**Kick-off: hand-cranked rolling mill for jewellers**

Small goldsmiths' workshops buy flat and square stock because they have no room or power for a large mill. We will make them a bench-top rolling mill, worked by one person, that reduces gold, silver, copper and brass to sheet and wire. One hand cranks while the other feeds.

What it must do:
- Roll sheet up to 50 mm wide, from stock up to 4.5 mm thick, and close until the rolls touch.
- Roll square wire from 3 mm down to 0.8 mm across the flats, and half-round wire in a few sizes up to at least 3.5 mm wide.
- Let the user set and read the gap to 0.05 mm, and keep the rolls parallel within 0.02 mm from end to end as the gap changes.
- Deliver 100 N m of rolling torque at the rolls for no more than 110 N at the grip, with up to 70 kN forcing the rolls apart anywhere on the plain part of their faces.
- Survive a user throwing 250 N on the grip when the stock jams.

Where it lives:
- It is held by four M10 bolts at the right-hand end of a wooden bench. The crank may swing past the bench's edge.
- A shelf hangs 450 mm above many benches. Everything, the turning crank included, must pass under it.
- It weighs no more than 32 kg, so that two people can place it.
- The workshop is dry but full of metal filings. The bearings must need no regular oiling.
- Fingers must be kept out of the gears or other drive that carries the rolling torque.

We expect to sell 1,500 a year, built in batches. We are a maker of jewellers' hand tools. Foundry patterns and machining fixtures can be paid for at this volume; dies cannot.

# The design

**1. What the rolls have to carry**

The plain band of the rolls will not sit in the middle, because the wire grooves take more room at one end. I plan the bearings 156 mm apart, with the band reaching 42 mm right of centre. All 70 kN at that edge puts 70 × (78 + 42)/156 = 54 kN on one side. The right-hand load path has to carry that. The other load case, 79 kN at mid-face, is milder: 39.5 kN on each side.

**2. Roll size and what is cut into them**

The rolls are 60 mm in diameter with a 130 mm face.
- At 50 mm, two bearing blocks 6 mm apart would have only 22 mm each above the roll axis. A 34 mm bush seat leaves 5 mm of that, too little for a lifting spring's pocket.
- At 80 mm, the two faces alone add about 4.5 kg and use up the mass limit.

Nine 90° grooves, 5 to 1 mm wide, lie on the left of both rolls. Closed, they make square wire of 3.5 to 0.7 mm. Three half-round grooves on the right are cut in the upper roll only, so the wire's flat side comes from the plain lower roll. About 60 mm stays plain for sheet.

The rolls are 100Cr6, induction hardened to about 60 HRC and ground. Journals are 30 mm. At 54 kN, acting 13 mm from the shoulder, the neck sees 266 MPa nominal bending.

**3. 100 N m from 110 N**

A direct crank would be 0.91 m long and hit the shelf. With a 315 mm crank the bare minimum is 2.9:1. I aim for about 4.3:1, because friction adds to the effort.

A single pair of module 2.5 gears with a 13-tooth pinion needs a 56-tooth wheel, over 70 mm in radius. The roll axis is 61 mm above the bench, so that wheel would cut into it. Two stages of 13:27 give 4.31:1. Their layshaft sits 50 mm above the roll axis, and the crank comes back into line with the lower roll. The housing is 136 mm high and 96 mm wide.

A jam at 250 N gives 250 × 0.315 × 4.31 = 340 N m at the rolls. These gears are therefore case-hardened 16MnCr5. The output gear has two opposite keys, each taking 12.1 kN on 32 × 3 mm, or about 126 MPa.

**4. Driving the upper roll while it moves away**

An undriven upper roll would rely on the stock to turn it, and thin wire could slip. Two equal 12-tooth, module 5 gears on the left ends turn the rolls against each other at 1:1.

Standard teeth would have a contact ratio of about 0.7 at a 4.5 mm gap. An addendum of 1.3 modules raises it to about 1.02. With the rolls shut, these tips reach 1.75 mm below the hobbed root, so a 7.2 mm hole is drilled at each root. The gears are 42CrMo4.

**5. One control for both ends of the gap**

Two separate screws are simpler, but each change could tilt the roll. Instead a T-bar turns a 52-tooth pinion, which turns a 104-tooth gear on each of two M16 × 1.5 screws.
- One turn of the bar moves the roll 0.75 mm.
- The thread's 1.8° lead angle holds the setting.
- A dial of 60 ticks reads 0.025 mm a tick. Its figures are tenths of a millimetre.
- The 5 mm of travel takes 5/1.5 = 3.3 turns of a dial, so one reading alone could stand for four gaps. A post at the front, beside the left screw gear, has four rings 1.5 mm apart, and the gear's top face climbs one ring a turn.
- Moving one screw gear by a tooth changes that end by 1.5/104 = 0.014 mm, which is how the rolls are set parallel.

The screws are quenched and tempered 42CrMo4. Their 13.7 mm relief carries 54 kN at 366 MPa, against a yield above 650. A collar stops the opening at 5 mm. Two springs lift the upper roll and hold its blocks against the screws, with about 115 N at full opening against some 47 N of weight.

**6. A frame that closes the force loop**

Bolted plates would put joints in the load path and leave parallelism to the fitter. A pattern pays at 1,500 a year, so base, uprights and bridge are one ductile iron casting. The weakest upright leg, beside its set-screw hole, has about 446 mm²; half of 54 kN gives about 60 MPa average tension.

Each upright has a window 62 mm wide. A 60 mm roll passes through it, so the frame needs no removable cap.

**7. Bearings and end float**

PTFE-lined bushes, 30 × 20 mm, see 90 MPa at 54 kN and need no oil. They sit in C45 blocks in the windows; the upper pair slides, the lower pair is locked. The left blocks stop on a land inside the upright, the right ones on the gearbox back plate. Bronze washers of 2.9 mm leave each roll 0.2 mm of float, and the wire draws its two grooves into register.

**8. Covers**

A folded steel guard with a stainless cover encloses the coupling gears. Toward the rolls the left blocks shield them: each reaches 2 mm farther toward the other than the right blocks do, which narrows the slot between them. A cast housing encloses the reduction gears.

**Making**

- Frame, housing, crank: sand cast with draft, then machined. Both frame windows are cut in one clamping on an indexing angle plate.
- Rolls: turned from bar, keyways milled, hardened, ground. Threaded ends stay soft.
- Blocks: milled from bar, outline and bore in one set-up.
- Gears and gear shafts: turned and hobbed, with run-out for the hob; reduction gears case-hardened and their seats ground.
- Screws, stem, caps, posts, cover spacers, T-bar, spindle: turned and blackened. The posts' rings are cut last and stay bright.
- Thrust washers: turned from cast bronze tube.
- Guard, cover, back plate, pilot washer, pointer, dials: laser-cut from stock sheet or plate; the guard is bent, the back plate faced and bored.
- Grip: turned beech.
- Bought: bushes, keys, dowels, screws, nut, clip, shaft-end washers. Springs are coiled to drawing.

**Assembly**

1. Press the bushes into the blocks, housing, back plate and lower roll.
2. Run the pressure screws up into the bridge from the empty windows.
3. Place the left blocks and spring from between the uprights. Pass the rolls with their washers through the right window, lower roll first, then fit the right blocks and spring.
4. Fit dowels, back plate and output gear. Slide on the greased housing with its shafts. Push the lower blocks outward and lock them with set screws.
5. Hang the guard, key on the coupling gears, close the cover.
6. Fit crank, spindle, grip and nut.
7. Fit screw gears, dials and caps. Set the rolls parallel, then fit the pinion with its stem and the clip.
8. Fit posts and pointer, zero the dials, roll a test strip.

**Check against the brief**

The crank drag, higher gear ratio, strip on the upper left block and sealed guard corners called for below are not yet in the model that follows; all four hold up its release.

- Sheet 50 mm wide: met, about 60 mm.
- Gap 0 to 4.5 mm: met, 0 to 5 mm. Above about 4.6 mm the coupling teeth lose continuous contact and the upper roll's speed varies slightly.
- Square wire 3 to 0.8 mm: met, 3.5 to 0.7 mm. The grooves are turned, not polished.
- Half-round wire to 3.5 mm: met, just under 4 mm.
- Gap read to 0.05 mm: met for reading, as 0.05 mm is two ticks, the figures give the tenths and the post's rings the 1.5 mm turns; repeatability to be tested.
- Parallel within 0.02 mm: setting error is at most 0.007 mm; holding it over the travel is to be tested.
- 110 N for 100 N m: missed at full force. Without losses it takes 74 N. At 70 kN, bush friction adds about 2 × 70,000 × 0.015 × 0.05 = 105 N m, and the effort passes 150 N. I estimate the target holds only up to 15 to 20 kN, and lighter passes would not meet the brief. The gearbox needs over (100 + 105)/(110 × 0.315) = 5.9:1, with gear losses and crank drag still to be added and the bushes' friction, taken as 0.05, to be measured. A jam will then load gears, keys and the lower roll's bored, keyed end harder, so their strength must be worked out at the new ratio.
- 70 kN: not yet shown, and to be tested. The screws hold by the sum above. At the necks' 1 mm radius, a notch factor of about 2.4 turns 266 MPa into some 640 MPa, reversed every turn: their fatigue life must be worked out, and the radius enlarged if it falls short. The uprights' 60 MPa leaves out bending and the notch of the set-screw hole, which must be added. The bridge over the windows is to be proof-loaded.
- 250 N jam: to be tested. There is no overload release, and the crank's hub is only 18 mm long: its key takes 250 × 0.315/0.011 = 7.2 kN on 16 × 2.5 mm, or 179 MPa. The reduction teeth, the coupling teeth between their drilled roots and the lower roll's bored end still need their sums before that test.
- Under 450 mm: met, 389 mm at the top of the crank's swing.
- Four M10 bolts: met, 11 mm holes.
- 32 kg: estimated 28.6 kg before the higher gear ratio, whose larger wheels add to it; to be weighed.
- No dies: met, as the castings need only sand patterns and the sheet parts are laser-cut and bent.
- No regular oiling of bearings: met for the PTFE-lined bushes. The rolls' thrust washers are plain bronze, and their wear without oil is to be tested. No bearing has a seal, so bushes and washers must also be run among filings, and seals added if they score.
- Fingers out of the drive: missed above the upper left block; met by distance between the two left blocks, still to be tried with a test finger. At full opening the slot between the two left blocks is 60 + 5 - 2 × 29 = 7 mm, and the coupling teeth lie 28 mm behind it, where EN ISO 13857 asks for 20 mm. Blocks as short as the right ones would leave 11 mm, for which it asks for 100 mm. With the rolls shut, 2 mm remains. Above the upper left block, the open window leads to a slot of 94 - 88.5 = 5.5 mm between the block and the guard's sheet. With the rolls shut, the guard's opening begins less than 4 mm down this slot, beside the screw, and the teeth lie 2.5 mm beyond: about 6 mm in all, where 10 mm is asked for. A 5 mm steel strip screwed across the block's outer face, above the gear's hub, must narrow this slot to 0.5 mm. The guard's corner reliefs still admit fine filings and must be sealed; the hand-turned adjusting gears on top, which carry no rolling torque, stay open.

Two weak points remain. No ratchet holds the crank, so it can swing down when released and strike the user. A friction drag on the input shaft must hold it in any position; it has to be set by trial, and adds to the effort at the grip. If most widths in the end-float stack fall at their limits together, a thrust washer must be refaced.

design.py (build123d, millimetres) builds the pieces and their assembly, and ends with product, the parts list, where each made piece names the folder of its shop programs. Its other words: bodies: what moves as one, the first standing still; joins: how the copies of a body hold; joints: a tree, each at 0 in the pose drawn; stops: copies that meet at the end of a range; couples: gears, screws, belts and cables; followers: pushed along until they touch; springs: their two ends; order: each copy with the way it comes from, and how far; show: about six seconds of the product at work; stands: false if it is held, hung or bolted down; mounted: what a wall, door or bench holds; edge: stands at a table's edge; yearly: how many are made in a year; spec: the ratings, loads, sizes and flows of such a product. Part 1 of 2:

FILE: design.py
"""Hand-cranked combination rolling mill for jewellers: 60 x 130 rolls, 4.3:1 gearbox, gap 0 to 5."""

from math import acos, cos, degrees, hypot, pi, radians, sin, tan

from build123d import *


# Rolls
ROLL_D, ROLL_FACE = 60, 130
GAP, GAP_MAX = 1, 5
LOWER_Z = 61
UPPER_Z = LOWER_Z + ROLL_D + GAP
VEE_START, VEE_WIDTHS = -18.5, (5, 4.5, 4, 3, 2.5, 2, 1.5, 1.2, 1)
HALF_ROUND_START, HALF_ROUND_WIDTHS, HALF_ROUND_CENTRE = 42, (2, 3, 4), ROLL_D / 2 + 0.3
LAND = 2.5
JOURNAL_D, NECK_R, JOURNAL_LEFT, JOURNAL_RIGHT = 30, 1, 89, 94.3

# Fits, keys and threads
RUN, SLIP, PRESS, END_PLAY = 0.05, 0.02, 0.03, 0.2
ROLL_PLAY = END_PLAY / 2  # at each end of a roll; the wire draws its two grooves into register
CLAMP = 0.2  # a hub stands this far past its shaft, so that the washer bears on it
EDGE, LEAD_IN, LEAD_IN_ANGLE = 0.5, 1, 60  # the seat of every bush and both bores for the stem have a lead-in
LEAD_IN_L = LEAD_IN / tan(radians(LEAD_IN_ANGLE / 2))
SEAT_D, DRIVE_SEAT_D, CRANK_SEAT_D, TOP_SEAT_D = 25, 28, 22, 12  # keyed seats of coupling gears, gearbox wheels, crank and top gears
KEYS = {28: (8, 7, 4, 3.3), 25: (8, 7, 4, 3.3), 22: (6, 6, 3.5, 2.8), 12: (4, 4, 2.5, 1.8)}  # DIN 6885 by seat: width, height, depths in shaft and hub
KEY_PLAY = 0.07  # the keyways of hubs are D10
ROLL_KEYS = 2  # opposite each other, in each gear on a roll
GEAR_KEY_L, OUTPUT_KEY_L, LAY_KEY_L, CRANK_KEY_L, TOP_KEY_L = 18, 32, 14, 16, 16
PITCH = {4: 0.7, 5: 0.8, 6: 1, 8: 1.25, 10: 1.5, 16: 1.5}
END_BOLT, END_THREAD_L, WASHER_T = 8, 15, 3

# Frame
DRAFT, BLEND, SMALL_BLEND, PAD_BLEND = 1.5, 3, 2, 1.2
SOLE_STOCK, SIDE_STOCK = 5, 4.5
SIDE_X, UPRIGHT_X, UPRIGHT_T = 94, 81, 23
UPRIGHT_IN = UPRIGHT_X - UPRIGHT_T / 2
UPRIGHT_Y, ARCH_Z, ARCH_R, RIM_R = 69, 180, 58, 9.5
BASE_X, BASE_Y, BASE_T, BASE_EDGE_R = UPRIGHT_IN + UPRIGHT_T + 0.3, 47, 22.5, 2.5
FOOT_X, FOOT_Y, FOOT_R, FOOT_HOLE = 75, 83, 17, 11  # holes for M10 bench bolts
NOTCH_Y, NOTCH_R, NOTCH_MOUTH, RECESS_R, RECESS_DEPTH = 40, 7, 22, 14.5, 6
BRIDGE_TOP, BRIDGE_UNDER, BRIDGE_R = 240.5, 219.5, 200
BRIDGE_END, BRIDGE_Y, BRIDGE_CORNER_R = 97, 29, 15
SPOT_Z, SPOT_D, POST_SPOT_D = 238.5, 30, 8  # spot faces under the pinion and the posts
WINDOW_W, WINDOW_L, WINDOW_TOP, WINDOW_R = 62, 26, 207, 5.5
SILL_Z = LOWER_Z - WINDOW_W / 2
GUIDE_X, GUIDE_W, GUIDE_H, GUIDE_R, GUIDE_Z = 71.5, 74, 132, 16, 94  # machined inside the left upright for the blocks' flanges
SET_SCREW, SET_SCREW_L = 8, 16

# Bearing blocks, bushes and springs
BLOCK_IN = 68
THRUST_D, THRUST_T = 58, BLOCK_IN - ROLL_FACE / 2 - ROLL_PLAY
THRUST_BORE, THRUST_CHAMFER = JOURNAL_D + 0.1, NECK_R + 0.2
BUSH_D, ROLL_BUSH_L = 34, 20  # ISO 3547 bush in an H7 seat, pressed flush with the block's inner face
BLOCK_W, BLOCK_SHORT, BLOCK_CORNER = WINDOW_W - 0.1, 27, WINDOW_R + 0.5  # the chamfers clear the window's corners
FLANGED_REACH = 2  # the left blocks reach this much farther toward each other, to keep fingers from the coupling teeth
BLOCK_T, FLANGED_T = SIDE_X - BLOCK_IN, JOURNAL_LEFT - 0.5 - BLOCK_IN
FLANGE_W, FLANGE_T = GUIDE_W - 2, GUIDE_X - BLOCK_IN
POCKET_D, POCKET_DEPTH = 15, 7
SPRING_D, SPRING_WIRE, SPRING_COILS, SPRING_FREE = 14, 1.6, 7, 36.5
SPRING_Z = LOWER_Z + BLOCK_SHORT - POCKET_DEPTH
SPRING_L = ROLL_D + GAP - 2 * (BLOCK_SHORT - POCKET_DEPTH)

# Gears: module, teeth, profile shift, and what each tooth is thinned by, in modules
PRESSURE_ANGLE, BACKLASH = 20, 0.05
SCREW_GEAR, CENTRE_PINION = (1, 104, 0, BACKLASH), (1, 52, 0, BACKLASH)
DRIVE_PINION, DRIVE_WHEEL = (2.5, 13, 0.5, BACKLASH), (2.5, 27, -0.5, BACKLASH)  # case-hardened
COUPLING_GEAR = (5, 12, 0.3, 0.25)  # long teeth, thinned to mesh with the rolls shut, stay in mesh as the gap opens
ROOT_HOLE, ROOT_HOLE_R = 7.2, 26.8  # drilled roots give the long teeth room

# Gearbox
LAY_CENTRES = DRIVE_PINION[0] * (DRIVE_PINION[1] + DRIVE_WHEEL[1]) / 2
LAY_Z, BOX_Z = LOWER_Z + LAY_CENTRES, LOWER_Z + LAY_CENTRES / 2
INPUT_AT, LAY_AT = (-LAY_CENTRES / 2, 0), (LAY_CENTRES / 2, 0)
BOX_R, BOX_W, BOX_L, BOX_DRAFT, BACK_T = 68, 96, 53, 1, 10.5
BOX_X = SIDE_X + BACK_T
ROOM_W, ROOM_L, PAD_W, PAD_Z = 76, 48, 42, 47
INPUT_BOSS_D, INPUT_BOSS_Z, LAY_BOSS_D, LAY_BOSS_Z = 44, 68, 36, 63
INPUT_BUSH, LAY_BUSH = (25, 28, 35, 20), (20, 23, 30, 10)  # ISO 3547 flanged bushes: bore, seat, flange, length under it
BUSH_LIP, LAY_BORE_L = 1.5, LAY_BUSH[3] + 1
PILOT_D, PILOT_SEAT_D, PILOT_L = 12, 14, 15  # the input shaft's inner end runs in an ISO 3547 bush in the lower roll
PILOT_WASHER_D, PILOT_WASHER_T, PILOT_PLAY = 36, 1.5, 0.3
HUB_D, HUB_CLEAR = 44, 48
OUTPUT_END, OUTPUT_FACE, LAY_GEAR_FACE = 130.5, 23.5, 16
LAY_SEAT_X, FIRST_STAGE_X = OUTPUT_END + 1, OUTPUT_END + PILOT_WASHER_T + PILOT_PLAY
LAY_START, THRUST_X = BOX_X + BUSH_LIP + END_PLAY, BOX_X + PAD_Z - BUSH_LIP - END_PLAY
LAY_ENDS, PILOT_END = (SIDE_X + 1, BOX_X + PAD_Z + LAY_BUSH[3] - 0.5), OUTPUT_END - PILOT_L + 0.5
HOUSING_SCREW, HOUSING_HOLE, COVER_SCREW, COVER_HOLE, COVER_THREAD_L = 6, 6.6, 5, 5.5, 14
COVER_SCREWS = [(up, across) for up in (-40, 40) for across in (-41.5, 41.5)]  # from the gearbox's centre, on both sides
DOWEL_D, DOWEL_L, DOWELS = 6, 45, [(10, -43), (10, 43)]  # captive between blind holes; they enter the housing before teeth and journals
FRAME_DOWEL_L, HOUSING_DOWEL_L = 7.4, 27.5

# Coupling guard
GUARD_BOTTOM, GUARD_H, GUARD_DEPTH, SHEET_T = 13, 161, 22.5, 1.5
GUARD_AT = (GUARD_BOTTOM + GUARD_H / 2 - BOX_Z, 0)
RELIEF, SEAM = 3.5, 0.2  # at the corners of the folded tray
SPACER_D, SPACER_BORE, SPACER_L = 7, 5.2, GUARD_DEPTH - SHEET_T
GUARD_SLOT = ROLL_D + GAP_MAX  # between the centres of the opening for the gear hubs
COUPLING_L, COUPLING_FACE, COUPLING_SEAT_L = 26.5, 19, 22.5
COUPLING_END = JOURNAL_LEFT + COUPLING_SEAT_L + CLAMP
GEAR_SCREW, GEAR_SINK, GEAR_WASHER_D, GEAR_WASHER_T = 6, 13.44, 32, 4  # for ISO 10642 M6
COUPLING_RECESS_D = GEAR_WASHER_D + 1

# Crank
CRANK_R, CRANK_ANGLE, CRANK_X, CRANK_L = 315, 11, 174, 18
INPUT_END = CRANK_X + CRANK_L - CLAMP
CRANK_DISC_D, CRANK_HUB_D, EYE_D, ARM_T, ARM_ROOT_W, ARM_TIP_W = 62, 40, 25, 14, 27, 18
SPINDLE_STUD, SPINDLE_OUT, SPINDLE_HEAD_D, SPINDLE_HEAD_L = 10, 10, 18, 4
SPINDLE_D, SPINDLE_THREAD_L, EYE_HOLE = 14, 13, 10.5
SOCKET, SOCKET_L, SOCKET_HOLE_L = 6, 6, 8  # for a hexagon key
GRIP_L, GRIP_DIAMETERS = 141, (20, 26, 21)
GRIP_BORE, GRIP_PLAY = SPINDLE_D + 0.5, 0.5
SPINDLE_SHANK = GRIP_L + 2 * GRIP_PLAY

# Gap adjustment
SCREW_X = SCREW_GEAR[0] * (SCREW_GEAR[1] + CENTRE_PINION[1]) / 2
SCREW_D, SCREW_FOOT_D, SCREW_FOOT_L = 16, 24, 15
COLLAR_D, COLLAR_L, SCREW_RELIEF_D, SCREW_RELIEF_L = 21, 5, 13.7, 3
GEAR_Z, GEAR_T, PINION_FACE, TOP_HUB_D = 252, 12, 18, 27
HUB_Z, STEM_KEY_END = 245, -4  # underside of the screw gears' hubs, and the top of the pinion's key
GEAR_TOP = GEAR_Z + GEAR_T
SCREW_GEAR_L, PINION_L, SCREW_L = GEAR_TOP - HUB_Z, GEAR_TOP - SPOT_Z, HUB_Z - UPPER_Z - WINDOW_W / 2
SCREW_THREAD_L = HUB_Z + GAP_MAX - GAP - WINDOW_TOP - SCREW_RELIEF_L
COLLAR_TOP = -SCREW_THREAD_L - SCREW_RELIEF_L
STUD_D, STUD_RELIEF_D, STUD_RELIEF_L, STUD_L = 8, 6, 2.5, 11.5
DIAL_D, DIAL_T = 62, 1
DIAL_TICKS, TICK_W, TICK_DEPTH = 60, 0.3, 0.3  # one tick is 0.025 of gap
FIGURE_R, FIGURE_W, FIGURE_STEP = 17.5, 1.8, 1.6  # radius of the foot, width, and the step to the next figure in widths
FIGURES = {"0": "00 10 12 02 00", "1": "10 12", "2": "02 12 11 01 00 10", "4": "10 12 01 11",
           "6": "12 02 00 10 11 01", "8": "01 00 10 12 02 01 11"}  # the corners of each, in widths to the right and up
TOP_SEAT_L = SCREW_GEAR_L + DIAL_T - CLAMP
TOP_KEY_END = SCREW_GEAR_L - CLAMP
CAP_D, CAP_H, CAP_THREAD_L = 21.5, 18, 13.2
STEM_D, STEM_NECK_D, STEM_HEAD_D = 25, 17.5, 26
STEM_FOOT_H, STEM_NECK_H, STEM_HEAD_H, STEM_H = 7, 53, 59, 81
CLIP_Z, CLIP_GROOVE_D, CLIP_T, PIVOT_L = 217, 9, 1.1, 50  # DIN 6799 clip under the bridge
BAR_D, BAR_L, BAR_H, BAR_END_R = 13, 175, 71, 4
KNURL_L, KNURL_RISE = 20, 0.09
POINTER_Z, POINTER_T = GEAR_TOP + GAP_MAX - GAP + 2.5, 4  # clear of the gears at the widest gap
POINTER_HALF = [(46, 32), (46, -8), (32, -8), (16, 6), (16, 20)]
INDEX_L = 20
POST_D, POST_L, POSTS = 7, POINTER_Z - SPOT_Z, [(-23, 22.5), (23, 22.5)]
SCALE_POST = (-23, -22.5)  # the same post, at the front beside the left screw gear, whose turns its rings count
POST_RINGS = [GEAR_TOP - GAP - SPOT_Z + turn * PITCH[SCREW_D] for turn in range(4)]
POST_SCREW, POST_BORE, POST_HOLE, POST_SINK, POST_THREAD_L = 4, 4.2, 4.5, 9, 12  # for ISO 10642 M4

UP = (Align.CENTER, Align.CENTER, Align.MIN)
DOWN = (Align.CENTER, Align.CENTER, Align.MAX)
FLIP = Rot(180, 0, 0)


def stepped(start, *steps, edge=EDGE):
    """A shaft along Z; each step is a diameter and where it ends. Outside corners are chamfered."""
    with BuildPart() as shaft:
        for d, end in steps:
            with Locations((0, 0, start)):
                Cylinder(d / 2, end - start, align=UP, rotation=(0, 0, 90))
            start = end
        chamfer([e for e in edges().filter_by(GeomType.CIRCLE) if not e.is_interior], edge)
    return shaft.part


def tapped_hole(d, length, spare=3):
    """A blind thread down from z = 0, drilled so many pitches deeper."""
    core, deep = round(d - PITCH[d], 1) / 2, length + spare * PITCH[d]
    with BuildPart() as hole:
        with BuildSketch(Plane.XZ):
            Polygon((0, 0), (0, -deep - core * tan(radians(20))), (core, -deep), (core, -length), (d / 2, -length), (d / 2, 0), align=None)
        revolve()
    return hole.part


def bush_seat(d, length):
    """A bore up from z = 0, with its lead-in."""
    with BuildPart() as seat:
        Cylinder(d / 2, length, align=UP)
        Cone(d / 2 + LEAD_IN, d / 2, LEAD_IN_L, align=UP)
    return seat.part


def make_key(seat_d, length):
    """DIN 6885 form B, with square ends; it lies on x = 0 and ends at z = 0."""
    width, height, _, _ = KEYS[seat_d]
    with BuildPart() as key:
        Box(height, width, length, align=(Align.MIN, Align.CENTER, Align.MAX))
    return key.part


def key_place(seat_d, end):
    _, _, sunk, _ = KEYS[seat_d]
    return Pos(seat_d / 2 - sunk, 0, end)


def keyseat(seat_d, length, end):
    """The slot in a shaft; its round ends lie beyond the key, which so bears on its whole length."""
    width, height, _, _ = KEYS[seat_d]
    with BuildPart() as slot:
        with BuildSketch(Plane.YZ):
            with Locations((0, -length / 2)):
                SlotCenterToCenter(length, width, rotation=90)
        extrude(amount=height)
    return key_place(seat_d, end) * slot.part


def keyed_bore(seat_d, keys=1):
    width, _, _, proud = KEYS[seat_d]
    with BuildSketch() as bore:
        Circle(seat_d / 2)
        with PolarLocations(0, keys):
            Rectangle(seat_d / 2 + proud, width + KEY_PLAY, align=(Align.MIN, Align.CENTER))
    return bore.sketch


def gear_outline(module, teeth, shift, thinning):
    """Hobbed involute teeth with round roots, one of them on +X."""
    alpha, pitch_r = radians(PRESSURE_ANGLE), module * teeth / 2
    base_r, tip_r, root_r = pitch_r * cos(alpha), pitch_r + module * (1 + shift), pitch_r - module * (1.25 - shift)
    form_r = hypot(base_r, pitch_r * sin(alpha) - module * (1 - shift) / sin(alpha))
    half_tooth = (pi / 2 + 2 * shift * tan(alpha) - thinning) / teeth + tan(alpha) - alpha
    half_root = degrees((pi / 4 - 1.25 * tan(alpha)) / teeth)

    def flank(r):
        pressure = acos(base_r / r)
        return Vector(r, 0).rotate(Axis.Z, degrees(half_tooth - tan(pressure) + pressure))

    with BuildLine() as tooth:
        involute = Spline([flank(form_r + (tip_r - form_r) * part) for part in (0, 0.1, 0.3, 0.6, 1)])
        foot = Vector(root_r, 0).rotate(Axis.Z, 180 / teeth - half_root)
        Spline(involute @ 0, foot, tangents=(-(involute % 0), foot.rotate(Axis.Z, 90).normalized()))
        mirror(about=Plane.XZ)
        CenterArc((0, 0), root_r, 180 / teeth - half_root, 2 * half_root)
        RadiusArc(involute @ 1, ((involute @ 1).X, -(involute @ 1).Y), tip_r)
    return Face(Wire([e.rotate(Axis.Z, 360 * k / teeth) for k in range(teeth) for e in tooth.edges()]))


def keyed_gear(teeth, face, length, bore, hub_d=HUB_D, keys=1):
    """A gear with keyways, and a hub under its teeth."""
    with BuildPart() as gear:
        with BuildSketch(Plane.XY.offset(length - face)):
            add(gear_outline(*teeth))
        extrude(amount=face)
        Cylinder(hub_d / 2, length - face, align=UP)
        extrude(keyed_bore(bore, keys), length, mode=Mode.SUBTRACT)
    return gear.part


def drafted(x, z, normal):
    """The plane through (x, 0, z) that leans by the draft toward +Y."""
    return Plane((x, 0, z), x_dir=(normal[1], 0, normal[0]), z_dir=(normal[0], tan(radians(DRAFT)), normal[1]))


def frame_upright():
    """The rear half of the right upright: an arched slab with a round rim."""
    with BuildPart() as upright:
        with BuildSketch(Plane.YZ.offset(UPRIGHT_IN)):
            with BuildLine():
                arch = CenterArc((UPRIGHT_Y - ARCH_R, ARCH_Z), ARCH_R, 0, 90)
                Polyline(arch @ 0, (UPRIGHT_Y, 0), (0, 0), (0, ARCH_Z + ARCH_R), arch @ 1)
            make_face()
        extrude(amount=UPRIGHT_T)
        draft(faces().filter_by(Axis.X), Plane.ZX, DRAFT)
        fillet(faces().sort_by(Axis.Y)[-1].edges().sort_by(SortBy.LENGTH)[-2:], RIM_R)
    return upright.part


def frame_base():
    """A quarter of the base, with its foot and half of the bolt notch; its outer side is trimmed with the upright."""
    deck = drafted(0, BASE_T, (0, 1))
    with BuildPart() as base:
        with BuildSketch(Plane.XY.offset(-2 * SOLE_STOCK)):
            with BuildLine():
                toe = CenterArc((FOOT_X, FOOT_Y), FOOT_R, 15, 165 - DRAFT)
                notch = CenterArc((0, NOTCH_Y), NOTCH_R, 270, 65)
                ankle = ((toe @ 1).X - (FOOT_Y - BASE_Y) * tan(radians(DRAFT)), BASE_Y)
                Polyline(toe @ 1, ankle, (NOTCH_MOUTH / 2, BASE_Y), notch @ 1)
                Polyline(notch @ 0, (0, 0), toe @ 0 - (toe % 0) * (toe @ 0).Y / (toe % 0).Y, toe @ 0)
            make_face()
            fillet(vertices().sort_by_distance(ankle)[0], 2 * BLEND)
        extrude(amount=2 * BASE_T)
        split(bisect_by=deck, keep=Keep.BOTTOM)
        with BuildSketch(deck.offset(-RECESS_DEPTH)):
            with BuildLine():
                cove = CenterArc((0, NOTCH_Y), RECESS_R, 270, 85)
                Polyline(cove @ 1, cove @ 1 + (cove % 1) * RECESS_R, (0, FOOT_Y), cove @ 0)
            make_face()
        extrude(amount=BASE_T, mode=Mode.SUBTRACT)
        fillet(edges().sort_by_distance(deck.offset(-RECESS_DEPTH).from_local_coords(cove @ 0.5))[0], SMALL_BLEND)
        fillet(off_middle(faces().sort_by(Axis.Z)[-1].edges()), BASE_EDGE_R)
    return base.part


def frame_bridge():
    """A quarter of the arched bridge."""
    with BuildPart() as bridge:
        with BuildSketch(Plane.XZ):
            with Locations((0, BRIDGE_TOP)):
                Rectangle(2 * BRIDGE_END, BRIDGE_TOP - ARCH_Z, align=(Align.CENTER, Align.MAX))
            with Locations((0, BRIDGE_UNDER - BRIDGE_R)):
                Circle(BRIDGE_R, mode=Mode.SUBTRACT)
        extrude(amount=-BRIDGE_Y)
        draft(faces().filter_by(Axis.Y, reverse=True), Plane.ZX, DRAFT)
        fillet(faces().sort_by(Axis.Y)[-1].edges().sort_by(SortBy.LENGTH)[:2], BRIDGE_CORNER_R)
        fillet(faces().sort_by(Axis.Y)[-1].edges().sort_by(SortBy.LENGTH)[2:], SMALL_BLEND)
        split(bisect_by=Plane.YZ)
    return bridge.part


def frame_pad():
    """Half of the pad that carries the guard or the gearbox."""
    top = GUARD_BOTTOM + GUARD_H
    with BuildPart() as pad:
        with BuildSketch(Plane.YZ.offset(UPRIGHT_X)):
            Polygon((0, -2 * SOLE_STOCK), (BOX_W / 2, -2 * SOLE_STOCK), (BOX_W / 2, top - 1.5), (0, top), align=None)
        extrude(amount=UPRIGHT_T)
        split(bisect_by=drafted(SIDE_X + SIDE_STOCK, 0, (1, 0)), keep=Keep.BOTTOM)
    return pad.part


def off_middle(some_edges):
    return [e for e in some_edges if e.center().X > 0.1 and e.center().Y > 0.1]


def frame_casting():
    """The frame as it leaves the sand: parted at y = 0, with stock on the sole and on both sides."""
    with BuildPart() as casting:
        add(frame_base())
        add(frame_upright())
        fillet(off_middle(edges(Select.NEW)), BLEND)
        split(bisect_by=drafted(BASE_X, 0, (1, 0)), keep=Keep.BOTTOM)
        for part, blend in ((frame_bridge(), SMALL_BLEND), (frame_pad(), PAD_BLEND)):
            add(part)
            fillet(off_middle(edges(Select.NEW)), blend)
        split(bisect_by=drafted(0, -SOLE_STOCK, (0, -1)), keep=Keep.BOTTOM)
        mirror(about=Plane.YZ)
        mirror(about=Plane.XZ)
    return casting.part


def on_axis(x, z, turn=0, way=1):
    """Lays a piece's Z along the rolls, to the right or (way = -1) to the left; its X points up before the turn."""
    return Pos(x, 0, z) * Rot(turn, 0, 0) * Location(Plane((0, 0, 0), x_dir=(0, 0, 1), z_dir=(way, 0, 0)))

def make_frame():
    post_thread = tapped_hole(POST_SCREW, POST_THREAD_L)
    with BuildPart() as frame:
        add(frame_casting())
        Box(2 * SIDE_X, 4 * FOOT_Y, 2 * BRIDGE_TOP, align=UP, mode=Mode.INTERSECT)
        for way, screw in ((-1, COVER_SCREW), (1, HOUSING_SCREW)):
            side = on_axis(way * SIDE_X, BOX_Z, way=way)
            with BuildSketch(Plane(side)):
                with Locations((SILL_Z - BOX_Z, 0)):
                    RectangleRounded(WINDOW_TOP - SILL_Z, WINDOW_W, WINDOW_R, align=(Align.MIN, Align.CENTER))
            extrude(amount=-WINDOW_L, mode=Mode.SUBTRACT)
            with Locations(side), Locations(COVER_SCREWS):
                add(tapped_hole(screw, COVER_THREAD_L), mode=Mode.SUBTRACT)
        with BuildSketch(Plane(on_axis(-GUIDE_X, GUIDE_Z))):
            RectangleRounded(GUIDE_H, GUIDE_W, GUIDE_R)
        extrude(amount=FLANGE_T, mode=Mode.SUBTRACT)
        with Locations(on_axis(SIDE_X, BOX_Z)), Locations(DOWELS):
            Cylinder(DOWEL_D / 2, FRAME_DOWEL_L, align=DOWN, mode=Mode.SUBTRACT)
        with GridLocations(2 * FOOT_X, 2 * FOOT_Y, 2, 2):
            Hole(FOOT_HOLE / 2)
        with Locations((-SCREW_X, 0, ARCH_Z), (SCREW_X, 0, ARCH_Z)):
            Cylinder(SCREW_D / 2, BRIDGE_TOP, align=UP, mode=Mode.SUBTRACT)
        with Locations((0, 0, SPOT_Z)):
            Cylinder(SPOT_D / 2, BRIDGE_TOP - SPOT_Z + 1, align=UP, mode=Mode.SUBTRACT)
            CounterSinkHole(TOP_SEAT_D / 2, TOP_SEAT_D / 2 + LEAD_IN, PIVOT_L, LEAD_IN_ANGLE)
            with Locations([*POSTS, SCALE_POST]):
                Cylinder(POST_SPOT_D / 2, BRIDGE_TOP - SPOT_Z + 1, align=UP, mode=Mode.SUBTRACT)
                add(post_thread, mode=Mode.SUBTRACT)
        for d, y in ((SET_SCREW, 0), (SET_SCREW + 1, WINDOW_W / 2 + SET_SCREW_L)):  # from the rear
            with BuildSketch(Plane.XZ.offset(-y)):
                with Locations((-UPRIGHT_X, LOWER_Z), (UPRIGHT_X, LOWER_Z)):
                    Circle(d / 2)
            extrude(amount=-UPRIGHT_Y - 1, mode=Mode.SUBTRACT)
    return frame.part


def grooves(start, widths, way):
    """Centre and width of each groove in a row, with equal lands between them."""
    return [(start + way * (sum(widths[:k]) + k * LAND + w / 2), w) for k, w in enumerate(widths)]


VEES, HALF_ROUNDS = grooves(VEE_START, VEE_WIDTHS, -1), grooves(HALF_ROUND_START, HALF_ROUND_WIDTHS, 1)


def plain_roll(driven):
    """A roll before its grooves; the driven one has a second keyed end, which is bored for the pilot bush."""
    journal, left = JOURNAL_D - RUN, COUPLING_END - CLAMP
    end = [(journal, JOURNAL_RIGHT), (DRIVE_SEAT_D - SLIP, OUTPUT_END)] if driven else [(journal, JOURNAL_LEFT)]
    with BuildPart() as roll:
        add(stepped(-left, (SEAT_D - SLIP, -JOURNAL_LEFT), (journal, -ROLL_FACE / 2), (ROLL_D, ROLL_FACE / 2), *end))
        fillet([e for e in edges().filter_by(GeomType.CIRCLE) if e.is_interior and abs(e.center().Z) < BLOCK_IN], NECK_R)
        add(FLIP * Pos(0, 0, left) * tapped_hole(GEAR_SCREW, END_THREAD_L), mode=Mode.SUBTRACT)
        with PolarLocations(0, ROLL_KEYS):
            add(FLIP * keyseat(SEAT_D, GEAR_KEY_L, left), mode=Mode.SUBTRACT)
            if driven:
                add(keyseat(DRIVE_SEAT_D, OUTPUT_KEY_L, OUTPUT_END), mode=Mode.SUBTRACT)
        if driven:
            add(Pos(0, 0, OUTPUT_END) * FLIP * bush_seat(PILOT_SEAT_D, PILOT_L + 1), mode=Mode.SUBTRACT)
    return roll.part


def grooved_roll(driven, half_rounds):
    with BuildPart() as roll:
        add(plain_roll(driven))
        with BuildSketch(Plane.XZ):
            for z, w in VEES:
                with Locations((ROLL_D / 2, z)):
                    RegularPolygon(w / 2, 4)
            for z, w in half_rounds:
                with Locations((HALF_ROUND_CENTRE, z)):
                    Circle(w / 2)
        revolve(mode=Mode.SUBTRACT)
    return roll.part


def make_lower_roll():
    return grooved_roll(True, [])


def make_upper_roll():
    return grooved_roll(False, HALF_ROUNDS)


def block_outline(short, width=BLOCK_W):
    with BuildSketch() as outline:
        with Locations((short, 0)):
            Rectangle(short + WINDOW_W / 2, width, align=(Align.MAX, Align.CENTER))
        chamfer(vertices().group_by(Axis.X)[0], BLOCK_CORNER + (width - BLOCK_W) / 2)
    return outline.sketch


def bearing_block(thickness, flanged):
    """z = 0 faces the roll; the spring's pocket lies in line with the pressure screw."""
    reach = FLANGED_REACH if flanged else 0
    with BuildPart() as block:
        extrude(block_outline(BLOCK_SHORT + reach), thickness)
        if flanged:
            extrude(block_outline(BLOCK_SHORT + reach, FLANGE_W), FLANGE_T)
        add(bush_seat(BUSH_D, thickness), mode=Mode.SUBTRACT)
        with Locations(Pos(BLOCK_SHORT + reach, 0, SCREW_X - BLOCK_IN) * Rot(0, 90, 0)):
            Hole(POCKET_D / 2, POCKET_DEPTH + reach)
    return block.part


def make_bearing_block():
    """On the right; it stops the roll against the machined back plate."""
    return bearing_block(BLOCK_T, False)


def make_flanged_block():
    """On the left; its flange stops the roll against the inside of the upright."""
    return bearing_block(FLANGED_T, True)


def flanged_bush(bore, seat, flange, length):
    with BuildPart() as bush:
        Cylinder((seat + PRESS) / 2, length, align=UP)
        Cylinder(flange / 2, BUSH_LIP, align=DOWN)
        Hole(bore / 2)
    return bush.part


def tube(outer, bore, length):
    with BuildPart() as ring:
        Cylinder(outer / 2, length, align=UP)
        Hole(bore / 2)
    return ring.part


def make_thrust_washer():
    """Centred on the journal between a roll's shoulder and its block; the chamfer clears the radius at the neck."""
    with BuildPart() as washer:
        add(tube(THRUST_D, THRUST_BORE, THRUST_T))
        chamfer(edges().group_by(Axis.Z)[0].sort_by(SortBy.RADIUS)[0], THRUST_CHAMFER)
    return washer.part


def make_pilot_washer():
    """Between the input pinion and the output gear, which it keeps on the roll."""
    return tube(PILOT_WASHER_D, PILOT_D + 0.3, PILOT_WASHER_T)


def make_lifting_spring():
    return tube(SPRING_D, SPRING_D - 2 * SPRING_WIRE, SPRING_L)


def root_holes():
    teeth = COUPLING_GEAR[1]
    return PolarLocations(ROOT_HOLE_R, teeth, 180 / teeth)


def make_coupling_gear():
    with BuildPart() as gear:
        add(keyed_gear(COUPLING_GEAR, COUPLING_FACE, COUPLING_L, SEAT_D, keys=ROLL_KEYS))
        with root_holes():
            Hole(ROOT_HOLE / 2)
        with Locations((0, 0, COUPLING_END - JOURNAL_LEFT)):
            Cylinder(COUPLING_RECESS_D / 2, COUPLING_L, align=UP, mode=Mode.SUBTRACT)
    return gear.part


def guard_opening():
    with BuildSketch() as opening:
        with Locations((LOWER_Z + GUARD_SLOT / 2 - BOX_Z, 0)):
            SlotCenterToCenter(GUARD_SLOT, HUB_CLEAR)
    return opening.sketch


def make_guard():
    """A folded tray round the coupling gears."""
    with BuildPart() as guard:
        for inset, mode in ((0, Mode.ADD), (SHEET_T, Mode.SUBTRACT)):
            with BuildPart(mode=mode):
                with Locations((*GUARD_AT, inset)):
                    Box(GUARD_H - 2 * inset, BOX_W - 2 * inset, GUARD_DEPTH, align=UP)
                fillet(edges().group_by(Axis.Z)[0], 2 * SHEET_T - inset)
        with Locations(GUARD_AT):
            with GridLocations(GUARD_H, BOX_W, 2, 2):
                Box(2 * RELIEF, 2 * RELIEF, 2 * RELIEF, mode=Mode.SUBTRACT)
            with GridLocations(GUARD_H - 2 * SHEET_T - SEAM, BOX_W, 2, 2):
                Box(SEAM, 2 * RELIEF, GUARD_DEPTH, align=UP, mode=Mode.SUBTRACT)
        extrude(guard_opening(), SHEET_T, mode=Mode.SUBTRACT)
        with Locations(COVER_SCREWS):
            Hole(COVER_HOLE / 2)
    return guard.part


def make_cover_spacer():
    return tube(SPACER_D, SPACER_BORE, SPACER_L)


def make_guard_cover():
    with BuildPart() as cover:
        with BuildSketch():
            with Locations(GUARD_AT):
                RectangleRounded(GUARD_H, BOX_W, SHEET_T)
            with Locations(COVER_SCREWS):
                Circle(COVER_HOLE / 2, mode=Mode.SUBTRACT)
        extrude(amount=SHEET_T)
    return cover.part


def gearbox_outline():
    with BuildSketch() as outline:
        Circle(BOX_R)
        Rectangle(3 * BOX_R, BOX_W, mode=Mode.INTERSECT)
        fillet(vertices(), BLEND)
    return outline.sketch


def make_back_plate():
    """Closes the gearbox; the right blocks bear on its machined inner face, which is left unpainted."""
    with BuildPart() as plate:
        extrude(gearbox_outline(), BACK_T)
        for places, d in ((COVER_SCREWS, HOUSING_HOLE), (DOWELS, DOWEL_D), ([INPUT_AT], HUB_CLEAR)):
            with Locations(places):
                Hole(d / 2)
        add(Pos(*LAY_AT, BACK_T) * FLIP * bush_seat(LAY_BUSH[1], BACK_T), mode=Mode.SUBTRACT)
    return plate.part


def housing_body(stock=0):
    """The outside of the gearbox housing, with this much stock on the faces that are machined."""
    with BuildPart() as body:
        with BuildSketch(Plane.XY.offset(-stock)):
            add(gearbox_outline())
        extrude(amount=BOX_L + stock)
        for place, d, top in ((INPUT_AT, INPUT_BOSS_D, INPUT_BOSS_Z + stock), (LAY_AT, LAY_BOSS_D, LAY_BOSS_Z)):
            with Locations(place):
                Cylinder(d / 2, top, align=UP)
        draft(faces().filter_by(Axis.Z, reverse=True), Plane.XY, BOX_DRAFT)
        fillet(edges().filter_by_position(Axis.Z, BOX_L - 0.1, BOX_L + 0.1), SMALL_BLEND)
    return body.part


def housing_room(stock=0):
    """The room for the gears, with a thrust pad on its floor."""
    with BuildPart() as room:
        with BuildSketch(Plane.XY.offset(-stock)):
            SlotCenterToCenter(LAY_CENTRES, ROOM_W)
        extrude(amount=ROOM_L + stock)
        draft(faces().filter_by(Axis.Z, reverse=True), Plane.XY, DRAFT)
        fillet(edges().group_by(Axis.Z)[-1], BLEND)
        with BuildSketch(Plane.XY.offset(ROOM_L)):
            SlotCenterToCenter(LAY_CENTRES, PAD_W)
        extrude(amount=PAD_Z - stock - ROOM_L, taper=55, mode=Mode.SUBTRACT)
    return room.part


def make_gearbox_housing():
    with BuildPart() as housing:
        add(housing_body())
        add(housing_room(), mode=Mode.SUBTRACT)
        with Locations(COVER_SCREWS):
            Hole(HOUSING_HOLE / 2)
        with Locations(DOWELS):
            Hole(DOWEL_D / 2, HOUSING_DOWEL_L)
        for place, d, length in ((INPUT_AT, INPUT_BUSH[1], INPUT_BOSS_Z - PAD_Z), (LAY_AT, LAY_BUSH[1], LAY_BORE_L)):
            add(Pos(*place, PAD_Z) * bush_seat(d, length), mode=Mode.SUBTRACT)
    return housing.part


def make_output_gear():
    return keyed_gear(DRIVE_WHEEL, OUTPUT_FACE, OUTPUT_END - JOURNAL_RIGHT, DRIVE_SEAT_D, keys=ROLL_KEYS)


def make_lay_gear():
    """Pressed on the layshaft over its key; the fit alone carries the stall torque."""
    return keyed_gear(DRIVE_WHEEL, LAY_GEAR_FACE, THRUST_X - LAY_SEAT_X, DRIVE_SEAT_D)


def make_layshaft():
    """Its z, like the input shaft's, is measured from the middle of the rolls."""
    journal = LAY_BUSH[0] - RUN
    with BuildPart() as shaft:
        add(stepped(LAY_ENDS[0], (journal, LAY_SEAT_X - 2), (DRIVE_SEAT_D + PRESS, THRUST_X), (journal, LAY_ENDS[1])))
        with BuildSketch(Plane.XY.offset(LAY_START)):
            add(gear_outline(*DRIVE_PINION))
        extrude(amount=LAY_SEAT_X - LAY_START)
        add(keyseat(DRIVE_SEAT_D, LAY_KEY_L, THRUST_X), mode=Mode.SUBTRACT)
    return shaft.part


def make_input_shaft():
    """Its pinion lies between two bearings: the pilot in the lower roll, and the journal in the housing."""
    with BuildPart() as shaft:
        add(stepped(PILOT_END, (PILOT_D - RUN, THRUST_X - 2), (INPUT_BUSH[0] - RUN, CRANK_X), (CRANK_SEAT_D - SLIP, INPUT_END)))
        with BuildSketch(Plane.XY.offset(FIRST_STAGE_X)):
            add(gear_outline(*DRIVE_PINION))
        extrude(amount=THRUST_X - FIRST_STAGE_X)
        add(keyseat(CRANK_SEAT_D, CRANK_KEY_L, INPUT_END), mode=Mode.SUBTRACT)
        add(Pos(0, 0, INPUT_END) * tapped_hole(END_BOLT, END_THREAD_L), mode=Mode.SUBTRACT)
    return shaft.part


def crank_casting(stock=0):
    """The crank without its holes, parted at z = 0, with this much stock on the bosses."""
    with BuildPart() as crank:
        with BuildSketch():
            Polygon((0, -ARM_ROOT_W / 2), (CRANK_R, -ARM_TIP_W / 2), (CRANK_R, ARM_TIP_W / 2), (0, ARM_ROOT_W / 2), align=None)
            Circle(CRANK_DISC_D / 2)
            fillet(vertices().filter_by_position(Axis.X, 1, CRANK_DISC_D), CRANK_DISC_D / 2)
        extrude(amount=ARM_T / 2, taper=DRAFT)
        fillet(edges().group_by(Axis.Z)[-1], SMALL_BLEND)
        with BuildSketch(Plane.XY.offset(ARM_T / 2)):  # the sunk web
            root, tip = ARM_ROOT_W / 2 - 5, ARM_TIP_W / 2 - 4
            Polygon((CRANK_DISC_D, -root), (CRANK_R - EYE_D, -tip), (CRANK_R - EYE_D, tip), (CRANK_DISC_D, root), align=None)
            fillet(vertices(), 4)
        extrude(amount=-1.5, taper=45, mode=Mode.SUBTRACT)
        with BuildSketch():
            Circle(CRANK_HUB_D / 2)
            with Locations((CRANK_R, 0)):
                Circle(EYE_D / 2)
        extrude(amount=CRANK_L / 2 + stock, taper=DRAFT)
        fillet(edges().filter_by_position(Axis.Z, 1, ARM_T / 2 + 1).sort_by_distance((0, 0, 0))[0], SMALL_BLEND - 0.5)
        mirror(about=Plane.XY)
    return crank.part


def make_crank():
    with BuildPart() as crank:
        add(crank_casting())
        with BuildSketch():
            add(keyed_bore(CRANK_SEAT_D))
            with Locations((CRANK_R, 0)):
                Circle(EYE_HOLE / 2)
        extrude(amount=CRANK_L, both=True, mode=Mode.SUBTRACT)
    return crank.part


def make_grip():
    neck, belly, end = (d / 2 for d in GRIP_DIAMETERS)
    with BuildPart() as grip:
        with BuildSketch(Plane.XZ):
            with BuildLine():
                ThreePointArc((neck, 0), (belly, GRIP_L / 2), (end, GRIP_L))
                Polyline((end, GRIP_L), (GRIP_BORE / 2, GRIP_L), (GRIP_BORE / 2, 0), (neck, 0))
            make_face()
            fillet(vertices().sort_by(Axis.X)[-1], 1.5)
        revolve()
    return grip.part


def make_grip_spindle():
    """The nut draws its shoulder, z = 0, against the crank's eye; a key in the head holds it meanwhile."""
    top = SPINDLE_SHANK + SPINDLE_HEAD_L
    with BuildPart() as spindle:
        add(stepped(-CRANK_L - SPINDLE_OUT, (SPINDLE_STUD, SPINDLE_SHANK), (SPINDLE_HEAD_D, top), edge=1))
        Cylinder(SPINDLE_D / 2, SPINDLE_SHANK, align=UP, rotation=(0, 0, 90))
        with BuildSketch(Plane.XY.offset(top)):
            RegularPolygon(SOCKET / 2, 6, major_radius=False)
        extrude(amount=-SOCKET_L, mode=Mode.SUBTRACT)
        with Locations((0, 0, top)):
            Hole(SOCKET / 2, SOCKET_HOLE_L)
    return spindle.part


def make_pressure_screw():
    """M16 x 1.5; its foot presses on the block, and its collar stops the opening against the top of the window. z = 0 is the shoulder under its gear."""
    foot_top, collar_under = SCREW_FOOT_L - SCREW_L, COLLAR_TOP - COLLAR_L
    with BuildPart() as screw:
        add(stepped(-SCREW_L, (SCREW_FOOT_D, collar_under - 2), (COLLAR_D, COLLAR_TOP), (SCREW_RELIEF_D, -SCREW_THREAD_L), (SCREW_D, 0),
                    (TOP_SEAT_D - SLIP, TOP_SEAT_L), (STUD_RELIEF_D, TOP_SEAT_L + STUD_RELIEF_L), (STUD_D, TOP_SEAT_L + STUD_L), edge=0.8))
        add(Pos(0, 0, foot_top) * tube(2 * SCREW_D, SCREW_D, collar_under - foot_top), mode=Mode.SUBTRACT)
        add(keyseat(TOP_SEAT_D, TOP_KEY_L, TOP_KEY_END), mode=Mode.SUBTRACT)
    return screw.part


def make_screw_gear():
    return keyed_gear(SCREW_GEAR, GEAR_T, SCREW_GEAR_L, TOP_SEAT_D, TOP_HUB_D)


def make_centre_pinion():
    """The stem is pressed in from above; its shoulder covers the lead-in."""
    with BuildPart() as pinion:
        add(keyed_gear(CENTRE_PINION, PINION_FACE, PINION_L, TOP_SEAT_D, TOP_HUB_D))
        with Locations((0, 0, PINION_L)):
            CounterSinkHole(TOP_SEAT_D / 2, TOP_SEAT_D / 2 + LEAD_IN, counter_sink_angle=LEAD_IN_ANGLE)
    return pinion.part

def dial_ticks():
    """Both ends of each tick; every fourth is longer, and marks a tenth of a millimetre."""
    rim = DIAL_D / 2 - 1
    return [[Vector(r, 0).rotate(Axis.Z, 360 * k / DIAL_TICKS) for r in (rim - (4 if k % 4 else 7), rim)] for k in range(DIAL_TICKS)]


def dial_figures():
    """Tenths of a millimetre at every other long tick; they grow clockwise, because opening turns the dial the other way."""
    lines = []
    for tenths in range(0, 15, 2):
        figures = str(tenths)
        start = -(1 + FIGURE_STEP * (len(figures) - 1)) / 2
        for k, figure in enumerate(figures):
            corners = [Vector(FIGURE_R + FIGURE_W * int(up), -FIGURE_W * (start + FIGURE_STEP * k + int(right))).rotate(Axis.Z, -36 * tenths / PITCH[SCREW_D])
                       for right, up in FIGURES[figure].split()]
            lines += zip(corners, corners[1:])
    return lines

def index_lines():
    tip = POINTER_HALF[0][0] - 1
    return [[Vector(side * x, 0) for x in (tip - INDEX_L, tip)] for side in (-1, 1)]


def engraving(lines, top):
    with BuildPart() as marks:
        with BuildSketch(Plane.XY.offset(top)):
            for a, b in lines:
                with Locations(Plane((a + b) / 2, x_dir=b - a, z_dir=(0, 0, 1))):
                    Rectangle((b - a).length, TICK_W)
        extrude(amount=-TICK_DEPTH)
    return marks.part


def make_dial():
    with BuildPart() as dial:
        add(tube(DIAL_D, TOP_SEAT_D + 0.2, DIAL_T))
        add(engraving(dial_ticks() + dial_figures(), DIAL_T), mode=Mode.SUBTRACT)
    return dial.part


def make_cap():
    with BuildPart() as cap:
        add(stepped(0, (CAP_D, CAP_H), edge=0.8))
        add(FLIP * tapped_hole(STUD_D, CAP_THREAD_L, spare=2), mode=Mode.SUBTRACT)
    return cap.part


def make_stem():
    """z = 0 is the shoulder on the pinion, which is pressed on and so lifts out with it."""
    with BuildPart() as stem:
        with BuildSketch(Plane.XZ):
            pivot, seat = (TOP_SEAT_D - RUN) / 2, (TOP_SEAT_D + PRESS) / 2
            Polygon((0, -PIVOT_L), (pivot, -PIVOT_L), (pivot, -PINION_FACE - 1), (seat, -PINION_FACE), (seat, 0), (STEM_D / 2, 0), (STEM_D / 2, STEM_FOOT_H),
                    (STEM_NECK_D / 2, STEM_NECK_H), (STEM_HEAD_D / 2, STEM_HEAD_H), (STEM_HEAD_D / 2, STEM_H), (0, STEM_H), align=None)
            chamfer(vertices().sort_by_distance((STEM_HEAD_D, STEM_H))[0], 1)
            chamfer(vertices().sort_by_distance((pivot, -PIVOT_L))[0], EDGE)
            with Locations((CLIP_GROOVE_D / 2, CLIP_Z - GEAR_TOP)):
                Rectangle(pivot, CLIP_T + 0.05, align=Align.MIN, mode=Mode.SUBTRACT)
        revolve()
        with Locations(Pos(0, 0, BAR_H) * Rot(0, 90, 0)):
            Hole(BAR_D / 2)
        add(keyseat(TOP_SEAT_D, TOP_KEY_L, STEM_KEY_END), mode=Mode.SUBTRACT)
    return stem.part


def make_t_bar():
    """Knurled in the middle, where it is pressed into the stem."""
    with BuildPart() as bar:
        Cylinder(BAR_D / 2, BAR_L)
        fillet(edges().filter_by(GeomType.CIRCLE), BAR_END_R)
        Cylinder((BAR_D + KNURL_RISE) / 2, KNURL_L)
    return bar.part


def pointer_outline():
    with BuildSketch() as outline:
        Polygon(*[(-x, y) for x, y in POINTER_HALF], *POINTER_HALF[::-1], align=None)
        fillet(vertices(), 1)
    return outline.sketch


def make_pointer_plate():
    with BuildPart() as plate:
        extrude(pointer_outline(), POINTER_T)
        with Locations((0, 0, POINTER_T)), Locations(POSTS):
            CounterSinkHole(POST_HOLE / 2, POST_SINK / 2, counter_sink_angle=90)
        add(engraving(index_lines(), POINTER_T), mode=Mode.SUBTRACT)
    return plate.part


def make_post():
    """All three are alike; only the rings of the one at the front are read."""
    with BuildPart() as post:
        add(tube(POST_D, POST_BORE, POST_L))
        with BuildSketch(Plane.XZ):
            for z in POST_RINGS:
                with Locations((POST_D / 2, z)):
                    Rectangle(2 * TICK_DEPTH, TICK_W)
        revolve(mode=Mode.SUBTRACT)
    return post.part


# Standard parts
def socket_screw(d, length, head, key):
    """A screw with a hexagon socket; head is the outline of its head, from the shank up."""
    top = head[-1][1]
    with BuildPart() as screw:
        with BuildSketch(Plane.XZ):
            Polygon((0, -length), (d / 2, -length), *head, (0, top), align=None)
        revolve()
        with BuildSketch(Plane.XY.offset(top)):
            RegularPolygon(key / 2, 6, major_radius=False)
        extrude(amount=-0.6 * key, mode=Mode.SUBTRACT)
    return screw.part


def make_cover_screw():
    with BuildPart() as screw:
        add(socket_screw(COVER_SCREW, 35, [(2.5, 0), (4.75, 0), (4.75, 2.75)], 3))
        fillet(faces().sort_by(Axis.Z)[-1].outer_wire().edges(), 2.3)
    return screw.part


def make_gear_washer():
    with BuildPart() as washer:
        Cylinder(GEAR_WASHER_D / 2, GEAR_WASHER_T, align=DOWN)
        CounterSinkHole(GEAR_SCREW / 2 + 0.3, GEAR_SINK / 2, counter_sink_angle=90)
    return washer.part


def hexagon(across_flats, height):
    with BuildPart() as prism:
        with BuildSketch():
            RegularPolygon(across_flats / 2, 6, major_radius=False)
        extrude(amount=height)
        add(stepped(0, (1.2 * across_flats, height), edge=0.11 * across_flats), mode=Mode.INTERSECT)
    return prism.part


def make_end_bolt():
    with BuildPart() as bolt:
        add(hexagon(13, 5.3))
        Cylinder(END_BOLT / 2, 16, align=DOWN)
    return bolt.part


def make_nut():
    with BuildPart() as nut:
        add(hexagon(16, 8.4))
        Hole(SPINDLE_STUD / 2)
    return nut.part


def make_clip():
    with BuildPart() as clip:
        with BuildSketch():
            Circle(18.5 / 2)
            Circle(CLIP_GROOVE_D / 2, mode=Mode.SUBTRACT)
            Rectangle(18.5, 7.6, align=(Align.MIN, Align.CENTER), mode=Mode.SUBTRACT)
        extrude(amount=CLIP_T)
    return clip.part


def meshed(turn, driver, follower):
    """The follower's angle at which the teeth of the one meet the gaps of the other."""
    return (180 * (1 - follower[1] % 2) - turn * driver[1]) / follower[1]


if __name__ == "__main__":
    lay_turn = meshed(CRANK_ANGLE, DRIVE_PINION, DRIVE_WHEEL)
    lower_turn = meshed(lay_turn, DRIVE_PINION, DRIVE_WHEEL)
    upper_turn = meshed(lower_turn, COUPLING_GEAR, COUPLING_GEAR)
    crank, lay = on_axis(0, LOWER_Z, CRANK_ANGLE), on_axis(0, LAY_Z, lay_turn)
    lower, upper = on_axis(0, LOWER_Z, lower_turn), on_axis(0, UPPER_Z, upper_turn)
    left_ends = [lower * FLIP, upper * FLIP]
    gear_ends, crank_end = [end * Pos(0, 0, COUPLING_END + GEAR_WASHER_T) for end in left_ends], crank * Pos(0, 0, CRANK_X + CRANK_L)
    blocks = [on_axis(way * BLOCK_IN, z, turn, way) for z, turn in ((LOWER_Z, 0), (UPPER_Z, 180)) for way in (-1, 1)]
    key_turns = PolarLocations(0, ROLL_KEYS).locations
    guard, gearbox = on_axis(-SIDE_X, BOX_Z, way=-1), on_axis(BOX_X, BOX_Z)
    screws = [Pos(x, 0, HUB_Z) * Rot(0, 0, meshed(0, CENTRE_PINION, SCREW_GEAR)) for x in (-SCREW_X, SCREW_X)]
    eye, stem = crank_end * Pos(CRANK_R, 0), Pos(0, 0, GEAR_TOP)

    block, flanged_block, thrust, spring = make_bearing_block(), make_flanged_block(), make_thrust_washer(), make_lifting_spring()
    screw, screw_gear, dial, cap, post = make_pressure_screw(), make_screw_gear(), make_dial(), make_cap(), make_post()
    coupling_gear, gear_washer, spacer, cover_screw = make_coupling_gear(), make_gear_washer(), make_cover_spacer(), make_cover_screw()
    roll_bush, lay_bush, dowel = tube(BUSH_D + PRESS, JOURNAL_D, ROLL_BUSH_L), flanged_bush(*LAY_BUSH), stepped(0, (DOWEL_D, DOWEL_L))
    gear_key, output_key, top_key = make_key(SEAT_D, GEAR_KEY_L), make_key(DRIVE_SEAT_D, OUTPUT_KEY_L), make_key(TOP_SEAT_D, TOP_KEY_L)
    gear_screw = socket_screw(GEAR_SCREW, 16, [(GEAR_SCREW / 2, (GEAR_SCREW - GEAR_SINK) / 2), (GEAR_SINK / 2, 0)], 4)
    housing_screw = socket_screw(6, 75, [(3, 0), (5, 0), (5, 5.4), (4.5, 6)], 5)
    post_screw = socket_screw(4, 45, [(2, -2.5), (4.5, 0)], 2.5)
    scale_screw = socket_screw(4, 40, [(2, 0), (3.5, 0), (3.5, 3.6), (3.1, 4)], 3)
    set_screw = socket_screw(SET_SCREW, SET_SCREW_L, [(SET_SCREW / 2, 0)], 4)

    assembly = Compound(children=[
        make_frame(),  # Frame-1
        lower * make_lower_roll(),  # Lower roll-1
        upper * make_upper_roll(),  # Upper roll-1
        *[place * flanged_block for place in blocks[0::2]],  # Flanged block
        *[place * block for place in blocks[1::2]],  # Bearing block
        *[place * roll_bush for place in blocks],  # Roll bush
        *[place * Pos(0, 0, -THRUST_T) * thrust for place in blocks],  # Thrust washer
        *[Pos(x, 0, SPRING_Z) * spring for x in (-SCREW_X, SCREW_X)],  # Lifting spring
        *[Pos(x, BLOCK_W / 2 + SET_SCREW_L, LOWER_Z) * Rot(-90, 0, 0) * set_screw for x in (-UPRIGHT_X, UPRIGHT_X)],  # Set screw
        *[end * Pos(0, 0, JOURNAL_LEFT) * coupling_gear for end in left_ends],  # Coupling gear
        *[end * turn * key_place(SEAT_D, COUPLING_END - CLAMP) * gear_key for end in left_ends for turn in key_turns],  # Gear key
        *[end * gear_washer for end in gear_ends],  # Gear washer
        *[end * gear_screw for end in gear_ends],  # Gear screw
        guard * make_guard(),  # Guard-1
        *[guard * Pos(*at, SHEET_T) * spacer for at in COVER_SCREWS],  # Cover spacer
        guard * Pos(0, 0, GUARD_DEPTH) * make_guard_cover(),  # Guard cover-1
        *[guard * Pos(*at, GUARD_DEPTH + SHEET_T) * cover_screw for at in COVER_SCREWS],  # Cover screw
        gearbox * Pos(0, 0, -BACK_T) * make_back_plate(),  # Back plate-1
        gearbox * make_gearbox_housing(),  # Gearbox housing-1
        *[gearbox * Pos(*at, -BACK_T - FRAME_DOWEL_L) * dowel for at in DOWELS],  # Dowel
        *[gearbox * Pos(*at, BOX_L) * housing_screw for at in COVER_SCREWS],  # Housing screw
        gearbox * Pos(*LAY_AT) * FLIP * lay_bush,  # Lay bush-1
        gearbox * Pos(*LAY_AT, PAD_Z) * lay_bush,  # Lay bush-2
        gearbox * Pos(*INPUT_AT, PAD_Z) * flanged_bush(*INPUT_BUSH),  # Input bush-1
        lower * Pos(0, 0, OUTPUT_END - PILOT_L) * tube(PILOT_SEAT_D + PRESS, PILOT_D, PILOT_L),  # Pilot bush-1
        lower * Pos(0, 0, JOURNAL_RIGHT) * make_output_gear(),  # Output gear-1
        *[lower * turn * key_place(DRIVE_SEAT_D, OUTPUT_END) * output_key for turn in key_turns],  # Output key
        lay * make_layshaft(),  # Layshaft-1
        lay * Pos(0, 0, LAY_SEAT_X) * make_lay_gear(),  # Lay gear-1
        lay * key_place(DRIVE_SEAT_D, THRUST_X) * make_key(DRIVE_SEAT_D, LAY_KEY_L),  # Lay key-1
        crank * make_input_shaft(),  # Input shaft-1
        crank * Pos(0, 0, OUTPUT_END + PILOT_PLAY / 2) * make_pilot_washer(),  # Pilot washer-1
        crank * key_place(CRANK_SEAT_D, INPUT_END) * make_key(CRANK_SEAT_D, CRANK_KEY_L),  # Crank key-1
        crank * Pos(0, 0, CRANK_X + CRANK_L / 2) * make_crank(),  # Crank-1
        crank_end * tube(28, 9, WASHER_T),  # End washer-1
        crank_end * Pos(0, 0, WASHER_T) * make_end_bolt(),  # End bolt-1
        eye * make_grip_spindle(),  # Grip spindle-1
        eye * Pos(0, 0, GRIP_PLAY) * make_grip(),  # Grip-1
        eye * Pos(0, 0, -CRANK_L) * FLIP * make_nut(),  # Spindle nut-1
        *[place * screw for place in screws],  # Pressure screw
        *[place * screw_gear for place in screws],  # Screw gear
        *[place * key_place(TOP_SEAT_D, TOP_KEY_END) * top_key for place in screws],  # Top key
        *[Pos(x, 0, GEAR_TOP) * Rot(0, 0, index + 360 * GAP / PITCH[SCREW_D]) * dial for x, index in ((-SCREW_X, 0), (SCREW_X, 180))],  # Dial
        *[place * Pos(0, 0, SCREW_GEAR_L + DIAL_T) * cap for place in screws],  # Cap
        stem * make_stem(),  # Stem-1
        stem * key_place(TOP_SEAT_D, STEM_KEY_END) * top_key,  # Top key-3
        stem * Pos(0, 0, BAR_H) * Rot(0, 90, 0) * make_t_bar(),  # T-bar-1
        Pos(0, 0, SPOT_Z) * make_centre_pinion(),  # Centre pinion-1
        Pos(0, 0, CLIP_Z) * Rot(0, 0, -90) * make_clip(),  # Stem clip-1
        Pos(0, 0, POINTER_Z) * make_pointer_plate(),  # Pointer plate-1
        *[Pos(*at, SPOT_Z) * post for at in [*POSTS, SCALE_POST]],  # Post
        Pos(*SCALE_POST, POINTER_Z) * scale_screw,  # Scale screw-1
